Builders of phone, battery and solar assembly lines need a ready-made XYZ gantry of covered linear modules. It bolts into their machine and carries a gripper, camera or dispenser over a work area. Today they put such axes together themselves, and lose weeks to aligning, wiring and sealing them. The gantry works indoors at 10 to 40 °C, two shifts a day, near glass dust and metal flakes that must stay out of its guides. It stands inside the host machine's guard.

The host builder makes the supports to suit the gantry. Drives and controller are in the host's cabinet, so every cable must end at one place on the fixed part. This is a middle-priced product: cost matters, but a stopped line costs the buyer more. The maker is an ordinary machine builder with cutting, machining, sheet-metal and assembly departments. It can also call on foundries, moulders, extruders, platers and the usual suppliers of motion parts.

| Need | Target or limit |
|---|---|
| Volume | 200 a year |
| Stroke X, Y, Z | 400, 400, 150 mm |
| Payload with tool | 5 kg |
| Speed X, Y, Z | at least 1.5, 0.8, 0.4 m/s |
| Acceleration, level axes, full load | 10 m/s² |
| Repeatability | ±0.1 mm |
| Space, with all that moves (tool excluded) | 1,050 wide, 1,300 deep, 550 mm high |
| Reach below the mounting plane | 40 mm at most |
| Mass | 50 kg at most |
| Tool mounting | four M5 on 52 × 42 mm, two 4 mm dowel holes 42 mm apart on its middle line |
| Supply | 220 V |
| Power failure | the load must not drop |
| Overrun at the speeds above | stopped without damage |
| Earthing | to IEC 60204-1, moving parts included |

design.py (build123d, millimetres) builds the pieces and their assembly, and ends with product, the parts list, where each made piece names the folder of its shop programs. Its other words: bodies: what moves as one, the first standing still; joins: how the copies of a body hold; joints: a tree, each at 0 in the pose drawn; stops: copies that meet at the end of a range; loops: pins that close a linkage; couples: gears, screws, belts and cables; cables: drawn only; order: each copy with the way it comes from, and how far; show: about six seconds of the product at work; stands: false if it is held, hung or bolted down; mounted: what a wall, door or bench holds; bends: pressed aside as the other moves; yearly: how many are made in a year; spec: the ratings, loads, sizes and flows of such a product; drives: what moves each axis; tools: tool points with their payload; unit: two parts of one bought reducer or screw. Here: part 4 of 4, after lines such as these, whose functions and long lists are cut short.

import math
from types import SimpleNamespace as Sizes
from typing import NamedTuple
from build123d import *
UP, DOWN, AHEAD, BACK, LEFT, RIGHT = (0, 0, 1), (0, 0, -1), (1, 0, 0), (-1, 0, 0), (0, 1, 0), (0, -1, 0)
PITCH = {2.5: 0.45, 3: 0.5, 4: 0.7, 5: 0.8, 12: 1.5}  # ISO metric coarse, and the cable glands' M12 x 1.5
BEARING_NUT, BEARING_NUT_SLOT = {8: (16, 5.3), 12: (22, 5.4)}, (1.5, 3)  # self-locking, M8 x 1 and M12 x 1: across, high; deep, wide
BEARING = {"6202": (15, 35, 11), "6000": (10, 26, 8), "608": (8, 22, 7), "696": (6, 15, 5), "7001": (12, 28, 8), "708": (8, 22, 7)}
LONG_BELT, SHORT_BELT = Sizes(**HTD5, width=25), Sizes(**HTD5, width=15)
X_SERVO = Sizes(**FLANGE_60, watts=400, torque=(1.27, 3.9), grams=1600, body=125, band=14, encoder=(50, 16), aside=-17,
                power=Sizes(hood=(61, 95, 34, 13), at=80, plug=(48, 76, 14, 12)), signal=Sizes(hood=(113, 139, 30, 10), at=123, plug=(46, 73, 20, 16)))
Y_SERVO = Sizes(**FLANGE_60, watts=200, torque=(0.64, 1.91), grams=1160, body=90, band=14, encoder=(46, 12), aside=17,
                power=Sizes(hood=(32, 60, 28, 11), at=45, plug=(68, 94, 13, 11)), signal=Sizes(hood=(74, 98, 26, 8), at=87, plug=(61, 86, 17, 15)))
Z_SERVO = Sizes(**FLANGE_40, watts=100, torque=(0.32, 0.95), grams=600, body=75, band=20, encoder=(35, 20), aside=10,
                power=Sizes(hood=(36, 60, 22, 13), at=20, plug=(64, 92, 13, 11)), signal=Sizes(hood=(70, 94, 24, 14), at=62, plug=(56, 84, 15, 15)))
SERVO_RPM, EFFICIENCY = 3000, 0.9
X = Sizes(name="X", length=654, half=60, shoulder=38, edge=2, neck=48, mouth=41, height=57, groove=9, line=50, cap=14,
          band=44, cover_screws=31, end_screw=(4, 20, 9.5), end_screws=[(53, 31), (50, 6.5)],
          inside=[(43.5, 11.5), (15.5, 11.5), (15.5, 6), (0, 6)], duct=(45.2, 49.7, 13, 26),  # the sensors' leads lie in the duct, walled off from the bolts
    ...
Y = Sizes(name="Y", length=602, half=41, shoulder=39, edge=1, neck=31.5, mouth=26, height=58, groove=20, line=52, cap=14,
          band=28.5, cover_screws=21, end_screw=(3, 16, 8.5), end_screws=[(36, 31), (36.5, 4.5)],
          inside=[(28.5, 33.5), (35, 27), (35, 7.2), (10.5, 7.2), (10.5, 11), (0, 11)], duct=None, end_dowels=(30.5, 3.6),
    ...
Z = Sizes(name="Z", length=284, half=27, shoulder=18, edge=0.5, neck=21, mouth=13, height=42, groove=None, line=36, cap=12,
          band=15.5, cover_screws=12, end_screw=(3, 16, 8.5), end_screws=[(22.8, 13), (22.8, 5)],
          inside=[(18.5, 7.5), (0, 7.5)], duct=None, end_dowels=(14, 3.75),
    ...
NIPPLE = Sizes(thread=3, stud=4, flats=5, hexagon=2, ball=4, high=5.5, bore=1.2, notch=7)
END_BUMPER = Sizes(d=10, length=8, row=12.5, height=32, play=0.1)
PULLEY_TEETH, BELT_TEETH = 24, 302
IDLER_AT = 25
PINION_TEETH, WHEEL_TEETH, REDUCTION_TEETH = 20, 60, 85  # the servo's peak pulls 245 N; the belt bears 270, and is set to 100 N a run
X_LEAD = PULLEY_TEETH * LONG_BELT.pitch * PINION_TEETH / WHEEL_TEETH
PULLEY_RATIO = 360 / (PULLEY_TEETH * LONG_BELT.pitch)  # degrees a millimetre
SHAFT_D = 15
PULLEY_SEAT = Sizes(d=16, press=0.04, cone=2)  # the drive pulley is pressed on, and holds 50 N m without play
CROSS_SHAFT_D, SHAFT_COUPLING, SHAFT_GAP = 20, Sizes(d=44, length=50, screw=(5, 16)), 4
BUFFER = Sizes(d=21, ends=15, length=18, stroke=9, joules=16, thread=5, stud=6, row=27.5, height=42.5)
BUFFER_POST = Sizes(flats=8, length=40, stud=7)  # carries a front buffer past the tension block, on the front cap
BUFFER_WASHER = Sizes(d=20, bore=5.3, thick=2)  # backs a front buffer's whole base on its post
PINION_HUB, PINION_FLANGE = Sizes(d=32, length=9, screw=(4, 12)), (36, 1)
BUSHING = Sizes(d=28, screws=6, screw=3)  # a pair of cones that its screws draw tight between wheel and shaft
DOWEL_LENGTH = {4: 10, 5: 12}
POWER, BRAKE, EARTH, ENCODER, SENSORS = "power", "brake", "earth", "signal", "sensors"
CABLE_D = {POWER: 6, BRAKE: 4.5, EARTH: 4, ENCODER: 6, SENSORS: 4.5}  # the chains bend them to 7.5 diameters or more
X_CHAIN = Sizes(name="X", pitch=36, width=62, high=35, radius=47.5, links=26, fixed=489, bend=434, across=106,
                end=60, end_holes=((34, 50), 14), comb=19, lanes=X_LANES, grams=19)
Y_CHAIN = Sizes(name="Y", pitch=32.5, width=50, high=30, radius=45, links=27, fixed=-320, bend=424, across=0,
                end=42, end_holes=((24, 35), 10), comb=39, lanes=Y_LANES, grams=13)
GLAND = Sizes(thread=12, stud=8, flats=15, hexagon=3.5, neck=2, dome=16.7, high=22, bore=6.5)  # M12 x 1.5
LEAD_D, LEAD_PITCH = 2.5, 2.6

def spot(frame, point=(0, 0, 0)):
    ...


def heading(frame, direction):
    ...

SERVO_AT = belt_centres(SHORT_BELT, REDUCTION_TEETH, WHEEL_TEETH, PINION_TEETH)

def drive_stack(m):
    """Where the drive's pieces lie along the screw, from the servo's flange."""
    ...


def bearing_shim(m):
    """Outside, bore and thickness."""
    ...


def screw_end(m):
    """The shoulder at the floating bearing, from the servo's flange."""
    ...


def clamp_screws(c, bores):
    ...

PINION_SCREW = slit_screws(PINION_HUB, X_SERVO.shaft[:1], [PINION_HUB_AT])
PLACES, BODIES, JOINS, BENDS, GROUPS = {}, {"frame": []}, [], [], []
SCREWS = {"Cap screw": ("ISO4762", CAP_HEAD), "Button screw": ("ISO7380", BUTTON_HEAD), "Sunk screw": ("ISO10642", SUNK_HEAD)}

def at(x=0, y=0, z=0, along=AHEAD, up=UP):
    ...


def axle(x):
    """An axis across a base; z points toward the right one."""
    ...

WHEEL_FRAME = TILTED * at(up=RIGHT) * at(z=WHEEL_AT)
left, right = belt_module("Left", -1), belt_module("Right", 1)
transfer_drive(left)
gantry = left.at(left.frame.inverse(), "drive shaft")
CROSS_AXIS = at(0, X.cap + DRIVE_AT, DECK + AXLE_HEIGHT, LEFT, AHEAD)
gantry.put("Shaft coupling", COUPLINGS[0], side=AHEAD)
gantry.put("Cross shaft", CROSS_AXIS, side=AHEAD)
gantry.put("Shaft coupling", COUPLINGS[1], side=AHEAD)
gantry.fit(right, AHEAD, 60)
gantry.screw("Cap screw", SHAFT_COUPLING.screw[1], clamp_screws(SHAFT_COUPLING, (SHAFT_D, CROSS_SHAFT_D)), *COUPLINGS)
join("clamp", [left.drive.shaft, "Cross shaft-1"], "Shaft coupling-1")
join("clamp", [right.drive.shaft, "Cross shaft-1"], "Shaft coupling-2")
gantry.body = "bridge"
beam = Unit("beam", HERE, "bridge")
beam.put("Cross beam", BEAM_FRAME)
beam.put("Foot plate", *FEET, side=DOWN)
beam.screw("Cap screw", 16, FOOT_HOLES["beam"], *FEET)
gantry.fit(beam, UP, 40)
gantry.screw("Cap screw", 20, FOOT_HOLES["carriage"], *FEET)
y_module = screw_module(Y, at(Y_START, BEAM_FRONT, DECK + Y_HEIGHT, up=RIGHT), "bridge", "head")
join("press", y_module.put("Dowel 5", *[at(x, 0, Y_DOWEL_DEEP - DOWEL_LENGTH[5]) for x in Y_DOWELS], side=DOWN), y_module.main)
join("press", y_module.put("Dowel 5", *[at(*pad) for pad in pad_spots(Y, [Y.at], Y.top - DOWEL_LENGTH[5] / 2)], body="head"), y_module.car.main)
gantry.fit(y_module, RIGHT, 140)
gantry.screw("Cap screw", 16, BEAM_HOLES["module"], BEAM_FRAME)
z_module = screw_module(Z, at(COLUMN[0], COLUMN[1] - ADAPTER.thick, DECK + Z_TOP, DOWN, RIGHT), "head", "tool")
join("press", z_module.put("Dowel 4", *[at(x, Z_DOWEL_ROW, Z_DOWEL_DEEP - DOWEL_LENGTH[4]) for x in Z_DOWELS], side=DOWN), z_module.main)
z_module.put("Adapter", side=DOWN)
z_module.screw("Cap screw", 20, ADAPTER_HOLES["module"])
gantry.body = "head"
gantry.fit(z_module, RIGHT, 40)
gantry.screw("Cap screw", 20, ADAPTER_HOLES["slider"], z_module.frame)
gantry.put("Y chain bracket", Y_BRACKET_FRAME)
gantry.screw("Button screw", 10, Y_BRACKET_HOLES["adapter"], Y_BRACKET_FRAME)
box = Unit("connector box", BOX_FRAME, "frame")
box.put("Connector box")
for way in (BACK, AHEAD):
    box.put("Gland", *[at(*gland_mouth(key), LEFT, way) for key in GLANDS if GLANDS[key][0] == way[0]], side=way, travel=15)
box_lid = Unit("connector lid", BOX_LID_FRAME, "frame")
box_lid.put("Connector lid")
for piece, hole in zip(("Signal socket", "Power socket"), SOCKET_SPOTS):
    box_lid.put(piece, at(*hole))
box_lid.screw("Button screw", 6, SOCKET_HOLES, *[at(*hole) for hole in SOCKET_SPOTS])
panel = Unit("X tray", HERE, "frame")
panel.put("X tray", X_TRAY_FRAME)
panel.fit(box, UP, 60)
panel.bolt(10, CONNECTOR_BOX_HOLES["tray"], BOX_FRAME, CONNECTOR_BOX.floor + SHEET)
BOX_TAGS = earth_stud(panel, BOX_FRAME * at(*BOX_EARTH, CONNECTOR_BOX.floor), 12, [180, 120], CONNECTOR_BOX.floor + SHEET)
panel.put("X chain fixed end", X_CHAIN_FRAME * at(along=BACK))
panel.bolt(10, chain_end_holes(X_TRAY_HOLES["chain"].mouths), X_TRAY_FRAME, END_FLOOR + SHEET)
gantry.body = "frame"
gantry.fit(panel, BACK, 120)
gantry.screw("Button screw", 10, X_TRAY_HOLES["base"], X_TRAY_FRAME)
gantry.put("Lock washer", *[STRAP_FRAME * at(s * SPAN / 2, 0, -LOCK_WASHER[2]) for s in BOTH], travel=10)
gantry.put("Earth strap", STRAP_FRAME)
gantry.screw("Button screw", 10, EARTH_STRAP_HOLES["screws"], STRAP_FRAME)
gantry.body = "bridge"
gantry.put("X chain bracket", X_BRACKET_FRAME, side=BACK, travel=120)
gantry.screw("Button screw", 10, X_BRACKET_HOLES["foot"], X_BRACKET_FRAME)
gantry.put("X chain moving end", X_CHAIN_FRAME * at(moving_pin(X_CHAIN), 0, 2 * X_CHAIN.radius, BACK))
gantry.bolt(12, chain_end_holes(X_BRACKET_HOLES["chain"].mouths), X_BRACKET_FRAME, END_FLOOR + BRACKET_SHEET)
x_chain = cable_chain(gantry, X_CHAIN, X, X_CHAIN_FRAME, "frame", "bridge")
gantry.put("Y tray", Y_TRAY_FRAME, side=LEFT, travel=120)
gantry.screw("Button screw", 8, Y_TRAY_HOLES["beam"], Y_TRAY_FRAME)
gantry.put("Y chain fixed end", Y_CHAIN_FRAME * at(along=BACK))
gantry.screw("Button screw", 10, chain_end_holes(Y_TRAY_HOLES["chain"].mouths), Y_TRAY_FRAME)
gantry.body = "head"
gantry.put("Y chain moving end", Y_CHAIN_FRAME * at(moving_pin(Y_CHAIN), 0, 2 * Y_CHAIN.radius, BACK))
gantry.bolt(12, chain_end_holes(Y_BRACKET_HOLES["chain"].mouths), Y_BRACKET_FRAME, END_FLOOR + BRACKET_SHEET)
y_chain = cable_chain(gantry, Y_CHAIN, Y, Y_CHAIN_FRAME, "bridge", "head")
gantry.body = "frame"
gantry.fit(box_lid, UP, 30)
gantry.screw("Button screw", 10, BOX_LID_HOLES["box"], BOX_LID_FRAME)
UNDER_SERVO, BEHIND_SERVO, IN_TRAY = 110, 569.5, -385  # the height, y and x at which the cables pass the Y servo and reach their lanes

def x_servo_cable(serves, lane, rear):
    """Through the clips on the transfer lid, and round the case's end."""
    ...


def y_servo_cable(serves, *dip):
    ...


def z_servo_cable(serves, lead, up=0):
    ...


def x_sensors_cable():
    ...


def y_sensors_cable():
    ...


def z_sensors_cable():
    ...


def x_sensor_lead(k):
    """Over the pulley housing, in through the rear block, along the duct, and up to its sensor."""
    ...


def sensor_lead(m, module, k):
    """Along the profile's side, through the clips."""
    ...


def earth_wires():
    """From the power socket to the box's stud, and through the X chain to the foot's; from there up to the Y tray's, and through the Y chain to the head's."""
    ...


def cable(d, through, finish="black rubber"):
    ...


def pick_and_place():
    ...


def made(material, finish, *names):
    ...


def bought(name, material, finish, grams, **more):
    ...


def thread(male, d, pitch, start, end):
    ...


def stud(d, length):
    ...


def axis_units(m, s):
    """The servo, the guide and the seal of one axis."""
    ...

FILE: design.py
def screw_units(m):
    """What turns in a screw module. Its ball screw comes with machined ends."""
    stack, (journal, outer, width) = drive_stack(m), BEARING[m.fixed]
    unit = f"ball screw and nut {m.screw} x {m.lead}, thread {screw_end(m) - stack.shoulder:.0f} long"
    fixed = f"angular contact bearing {m.fixed}, {journal} x {outer} x {width}, sealed"
    outside = [thread(True, m.screw, m.lead, (0, 0, stack.shoulder), (0, 0, screw_end(m))), thread(True, journal, 1, (0, 0, stack.lock_nut - 1), (0, 0, stack.bearings + 1))]
    inside = [thread(False, m.screw, m.lead, (0, 0, -m.nut_flange[2]), (0, 0, m.nut[1]))]
    ring, (across, high) = math.pi / 4 * (outer ** 2 - journal ** 2) * width * 0.0026, BEARING_NUT[journal]
    return {f"{m.name} ball screw": bought(unit, "bearing steel 100Cr6", "steel", 0.0055 * m.screw ** 2 * screw_end(m), threads=outside),
            f"{m.name} ball nut": bought(unit, "bearing steel 100Cr6", "steel", m.nut_grams, threads=inside),
            f"{m.name} lock nut": bought(f"self-locking bearing nut M{journal} x 1, {across} x {high}, slotted, with friction ring", "steel C45", "steel",
                                         0.0055 * (across ** 2 - journal ** 2) * high, threads=[thread(False, journal, 1, (0, 0, 0), (0, 0, high))]),
            f"{m.name} bearing shim": bought("shim ring {1} x {0} x {2}".format(*bearing_shim(m)), "spring steel", "steel", 0.6),
            f"{m.name} coupling": coupling(m.coupling, m.servo.shaft[0], m.drive_end),
            f"{m.name} bumper": bought("urethane bumper ring {} x {} x {}".format(*m.bumper[:2], m.bumper[2] + m.recess), "TPU", "black rubber", m.bumper[2] / 2.5),
            f"Bearing {m.fixed} outer": bought(fixed, "bearing steel 100Cr6", "steel", 1.3 * ring),
            f"Bearing {m.fixed} inner": bought(fixed, "bearing steel 100Cr6", "steel", 0.7 * ring)}


def slit_threads(c, screws):
    d, length = c.screw
    return [thread(False, d, PITCH[d], (x, -0.5, z), (x, y - length, z)) for x, y, z in screws.mouths]


def coupling(c, *bores):
    return bought(f"clamping double-disc coupling {c.d} x {c.length}, bores {bores[0]} and {bores[1]}", "aluminium 7075-T6", BRIGHT, 0.0016 * c.d ** 2 * c.length,
                  threads=slit_threads(c, clamp_screws(c, bores)))


def chain_units(c):
    unit = f"energy chain {c.width} x {c.high}, pitch {c.pitch}, radius {c.radius}, with end links"
    return {**{f"{c.name} chain {part}": bought(unit, "PA6-GF30", CHAIN_BLACK, c.grams) for part in ("link", "fixed end", "moving end")},
            **{f"{c.name} {tie}": bought("cable tie 3.6 x 140, nylon, 180 N", "PA6", CHAIN_BLACK, 0.4, flexible=True) for tie in ("power tie", "signal tie")}}


def pulley(belt, teeth, more, grams, **rest):
    return bought(f"timing pulley HTD {belt.pitch}M, {teeth} teeth, {belt.width} mm belt, {more}", "aluminium 6061-T6", BRIGHT, grams, **rest)


def timing_belt(belt, teeth, kind, material, grams):
    return bought(f"timing belt HTD {belt.pitch}M, {teeth * belt.pitch} long, {belt.width} wide, {kind}", material, "black rubber", grams, flexible=True)


def slide_joint(m, on, moves, frame, direction):
    return {"name": m.name, "type": "slide", "on": on, "moves": moves, "at": spot(frame, (m.at, 0, m.seat)), "axis": heading(frame, direction), "range": list(m.travel)}


def shaft_joint(name, on, frame):
    return {"name": name, "type": "hinge", "on": on, "moves": name, "at": spot(frame), "axis": heading(frame, UP)}


def drive(m, s, lead):
    rated, peak = [round(2000 * math.pi * EFFICIENCY * torque / lead) for torque in s.torque]
    return {"joint": m.name, "by": [f"{m.name} servo-1", f"{m.name} rotor-1"], "rated": rated, "peak": peak, "speed": SERVO_RPM * lead / 60, "brake": m is Z}


BRIGHT, BLACK, CHAIN_BLACK, STAINLESS = "aluminium", "#1c1c1e paint", "#242426 plastic", "stainless steel"
KEYLESS = f"with keyless locking bushing {SHAFT_D} x {BUSHING.d}, 45 N m"
PAYLOAD = 5

product = {
    "name": "XYZ linear module gantry",
    "yearly": 200,
    "pieces": {
        **made("aluminium 6063-T6", BRIGHT, "Left profile", "Right profile", "Y profile", "Z profile", "X carriage", "Y carriage", "Z carriage", "Cross beam"),
        **made("aluminium 6061-T6", BRIGHT, "Front cap", "Rear block", "Pulley housing", "Left tension block", "Right tension block", "Belt clamp", "Case spacer", "Transfer case",
               "Y bearing block", "Z bearing block", "Y end cap", "Z end cap", "Y motor plate", "Z motor plate", "Foot plate", "Adapter", "Connector box", "Earth strap"),
        **made("aluminium 6061-T6", "#1c1c1e anodised", "X slider cap", "Y slider cap", "Z slider cap", "Y coupling housing", "Z coupling housing"),
        **made("stainless steel 304", STAINLESS, "X cover clamp", "Y cover clamp", "Z cover clamp", "Sensor plate", "X sensor plate", "Flag",
               "Transfer lid", "X tray", "Y tray", "X chain bracket", "Y chain bracket", "Connector lid"),
        **made("mild steel S235", "zinc steel", "Belt plate", "Nut plate"),
        **made("steel C45", "blackened steel", "Idler axle", "Left drive shaft", "Right drive shaft", "Pulley spacer"),
        **made("steel C45", "zinc steel", "Cross shaft"),
        **axis_units(X, X_SERVO), **axis_units(Y, Y_SERVO), **axis_units(Z, Z_SERVO), **screw_units(Y), **screw_units(Z), **chain_units(X_CHAIN), **chain_units(Y_CHAIN),
        **{f"Bearing {number} {ring}": {"bought": f"BEARING {number}"} for number in ("6202", "6000", Y.floating, Z.floating) for ring in ("outer", "inner")},
        "Drive pulley": pulley(LONG_BELT, PULLEY_TEETH, f"bore {PULLEY_SEAT.d} H7", 65),
        "Idler pulley": pulley(LONG_BELT, PULLEY_TEETH, "idler, seats for two bearings 6000", 45),
        "Reduction wheel": pulley(SHORT_BELT, WHEEL_TEETH, KEYLESS, 275),
        "Bushing": {**pulley(SHORT_BELT, WHEEL_TEETH, KEYLESS, 55), "material": "steel C45", "finish": "steel"},
        "Pinion": pulley(SHORT_BELT, PINION_TEETH, f"bore {X_SERVO.shaft[0]}, slit clamping hub", 40, threads=slit_threads(PINION_HUB, PINION_SCREW)),
        "Long belt": timing_belt(LONG_BELT, BELT_TEETH, "open, with steel cords", "TPU", 155),
        "Short belt": timing_belt(SHORT_BELT, REDUCTION_TEETH, "endless, with glass cords", "rubber", 26),
        "Shaft coupling": coupling(SHAFT_COUPLING, SHAFT_D, CROSS_SHAFT_D),
        "Shaft circlip": bought("shaft circlip DIN 471 15 x 1, groove 14.3 x 1.1", "spring steel", "blackened steel", 0.72, flexible=True),
        "Bore circlip": bought("bore circlip DIN 472 35 x 1.5, groove 37 x 1.6", "spring steel", "blackened steel", 3.3, flexible=True),
        "Buffer": bought(f"polyester elastomer end-stop damper {BUFFER.d} x {BUFFER.length}, stroke {BUFFER.stroke}, {BUFFER.joules} J, with M{BUFFER.thread} stud", "TPE", "black rubber", 8,
                         threads=[stud(BUFFER.thread, BUFFER.stud)]),
        "Buffer post": bought(f"steel hexagon standoff M{BUFFER.thread} x {BUFFER_POST.length}, male and female, {BUFFER_POST.flats} across flats", "free-cutting steel 11SMnPb30", "zinc steel", 17,
                              threads=[stud(BUFFER.thread, BUFFER_POST.stud),
                                       thread(False, BUFFER.thread, PITCH[BUFFER.thread], (0, 0, BUFFER_POST.length), (0, 0, BUFFER_POST.length - 2 * BUFFER.thread))]),
        "Buffer washer": bought(f"large washer {BUFFER_WASHER.bore} x {BUFFER_WASHER.d} x {BUFFER_WASHER.thick}, hardened to 300 HV", "steel C45", "zinc steel", 4.6),
        "Z end bumper": bought(f"round urethane bumper {END_BUMPER.d} x {END_BUMPER.length}, 90 Shore A", "TPU", "black rubber", 0.75),
        "Grease nipple": bought(f"miniature grease nipple M{NIPPLE.thread}", "brass C360", "steel", 0.8, threads=[stud(NIPPLE.thread, NIPPLE.stud)]),
        "Sensor": bought("slotted photosensor 24 V 15 mA, NPN, slot 5", "PC", CHAIN_BLACK, 3),
        "Sensor plug": bought("latching plug, 3 poles, keyed, 30 V 1 A", "PA6", CHAIN_BLACK, 0.4),
        "Distributor": bought("passive sensor distributor 24 V, three 3-pole sockets, moulded on its five-core cable", "PA6-GF30", CHAIN_BLACK, 7),
        "Gland": bought("cable gland M12 x 1.5 with strain relief, for 3.5 to 6.5 mm", "PA6", CHAIN_BLACK, 3.5, threads=[stud(GLAND.thread, GLAND.stud)]),
        "Flag spacer": bought("aluminium round spacer M3 x 8, plain, outside 6", "aluminium 6061-T6", BRIGHT, 0.44),
        "Power socket": bought("circular flange socket, shell 20, 17 poles, 250 V 13 A", "aluminium A380", BLACK, 45),
        "Signal socket": bought("circular flange socket, shell 20, 41 poles, 60 V 3 A", "aluminium A380", BLACK, 45),
        "Lock washer": bought("toothed lock washer M4, DIN 6798 A", "spring steel", "zinc steel", 0.14),
        "Shim": bought("shim ring 10 x 16 x 1.5, DIN 988", "spring steel", "steel", 1.4),
        "Lead clip": bought("self-adhesive clip for three leads", "PA6", CHAIN_BLACK, 0.7),
        "Cable clip": bought("self-adhesive clip for two 6 mm cables", "PA6", CHAIN_BLACK, 1.6),
        "Grommet": bought("rubber cable sleeve with collar, for an 11 mm hole", "rubber", "black rubber", 0.7),
        "Earth tag": bought("ring terminal M4, 2.5 mm2", "copper", "zinc steel", 1),
        **{f"Dowel {d}": {"bought": f"ISO2338 {d}x{length}"} for d, length in DOWEL_LENGTH.items()},
        "Nut M4": {"bought": "ISO10511 M4"},
        **{name: {"bought": f"{standard} {name.split()[-1]}", "finish": STAINLESS} for name in PLACES for kind, (standard, _) in SCREWS.items() if name.startswith(kind)}},
    "bodies": BODIES,
    "joins": JOINS,
    "bends": BENDS,
    "joints": [
        slide_joint(X, "frame", "bridge", left.frame, BACK),
        slide_joint(Y, "bridge", "head", y_module.frame, AHEAD),
        slide_joint(Z, "head", "tool", z_module.frame, AHEAD),
        shaft_joint("drive shaft", "frame", CROSS_AXIS),
        shaft_joint("left idler", "frame", left.frame * axle(IDLER_AT)),
        shaft_joint("right idler", "frame", right.frame * axle(IDLER_AT)),
        shaft_joint("X rotor", "frame", left.frame * WHEEL_FRAME * at(SERVO_AT)),
        shaft_joint("Y screw", "bridge", y_module.motor),
        shaft_joint("Z screw", "head", z_module.motor),
        *x_chain.hinges, *y_chain.hinges],
    "loops": [x_chain.loop, y_chain.loop],
    "couples": [
        *[{"follows": "drive shaft", "drive": "X", "ratio": PULLEY_RATIO, "between": [base.drive.main, base.clamp], "belt": base.belt} for base in (left, right)],
        *[{"follows": base.idler.turns, "drive": "drive shaft", "ratio": 1, "between": [base.idler.main, base.drive.main], "belt": base.belt} for base in (left, right)],
        {"follows": "X rotor", "drive": "drive shaft", "ratio": WHEEL_TEETH / PINION_TEETH, "between": ["Pinion-1", "Reduction wheel-1"], "belt": "Short belt-1"},
        *[{"follows": f"{m.name} screw", "drive": m.name, "ratio": -360 / m.lead, "between": [f"{m.name} ball screw-1", f"{m.name} ball nut-1"], "unit": True} for m in (Y, Z)]],
    "stops": [
        {"joint": "X", "at": X.travel[0], "between": [left.car.main, left.drive.buffers[0]]},
        {"joint": "X", "at": X.travel[1], "between": [left.car.main, left.buffers[0]]},
        *[{"joint": m.name, "at": end, "between": [f"{m.name} {piece}-1", f"{m.name} {bumper}"]}
          for m, far in ((Y, "bumper-2"), (Z, "end bumper-1")) for end, piece, bumper in zip(m.travel, ("ball nut", "carriage"), ("bumper-1", far))]],
    "drives": [drive(X, X_SERVO, X_LEAD), drive(Y, Y_SERVO, Y.lead), drive(Z, Z_SERVO, Z.lead)],
    "tools": [{"on": z_module.car.main, "at": spot(z_module.frame, (Z.at, 0, Z.top)), "payload_kg": PAYLOAD}],
    # Power socket, 15 of its poles, 13 A each: 220 V from the X drive (2.8 A, 8.5 peak), the Y drive (1.6 A, 4.9 peak) and the Z drive (1.1 A, 3.3 peak),
    #   each by a 6 mm chain cable of four 0.5 mm2 cores, one of them its earth; 24 V 0.3 A from the brake's relay, by a 4.5 mm cable of its own
    #   to the Z servo's power plug; and the frame's earth, by a 2.5 mm2 wire to the studs of box and X tray, foot and X bracket, Y tray and beam, and Y bracket. A strap leads it on from the left base to the right one.
    # Signal socket, 39 of its poles: 5 V 0.2 A, two signal pairs and a screen between each drive and its encoder, by a 6 mm cable (3 x 7 poles);
    #   24 V 45 mA, three signals and a screen between the controller's home and limit inputs and each axis' distributor, by a 4.5 mm cable (3 x 6 poles).
    #   Each sensor's 2.5 mm three-core lead is plugged into its distributor. A sensor conducts while its slot is clear, so a broken lead stops its axis.
    "cables": [
        cable(CABLE_D[POWER], x_servo_cable(POWER, 3.3, 204)), cable(CABLE_D[ENCODER], x_servo_cable(ENCODER, -3.3, 211)),
        cable(CABLE_D[POWER], y_servo_cable(POWER)), cable(CABLE_D[ENCODER], y_servo_cable(ENCODER, (-450, 522, UNDER_SERVO - 15))),
        cable(CABLE_D[POWER], z_servo_cable(POWER, POWER, -3)), cable(CABLE_D[BRAKE], z_servo_cable(BRAKE, POWER, 3)), cable(CABLE_D[ENCODER], z_servo_cable(ENCODER, ENCODER)),
        *[cable(CABLE_D[SENSORS], way()) for way in (x_sensors_cable, y_sensors_cable, z_sensors_cable)],
        *[cable(LEAD_D, way) for k in range(3) for way in (x_sensor_lead(k), sensor_lead(Y, y_module, k), sensor_lead(Z, z_module, k))],
        *[cable(CABLE_D[EARTH], way, "green plastic") for way in earth_wires()]],
    "order": GROUPS + gantry.steps,
    "show": pick_and_place(),
    "stands": False,  # bolted to the host machine, inside that machine's guard
    "mounted": [left.main, right.main],
    "spec": {"grams": 40000, "volts": 220, "watts": X_SERVO.watts + Y_SERVO.watts + Z_SERVO.watts},
}
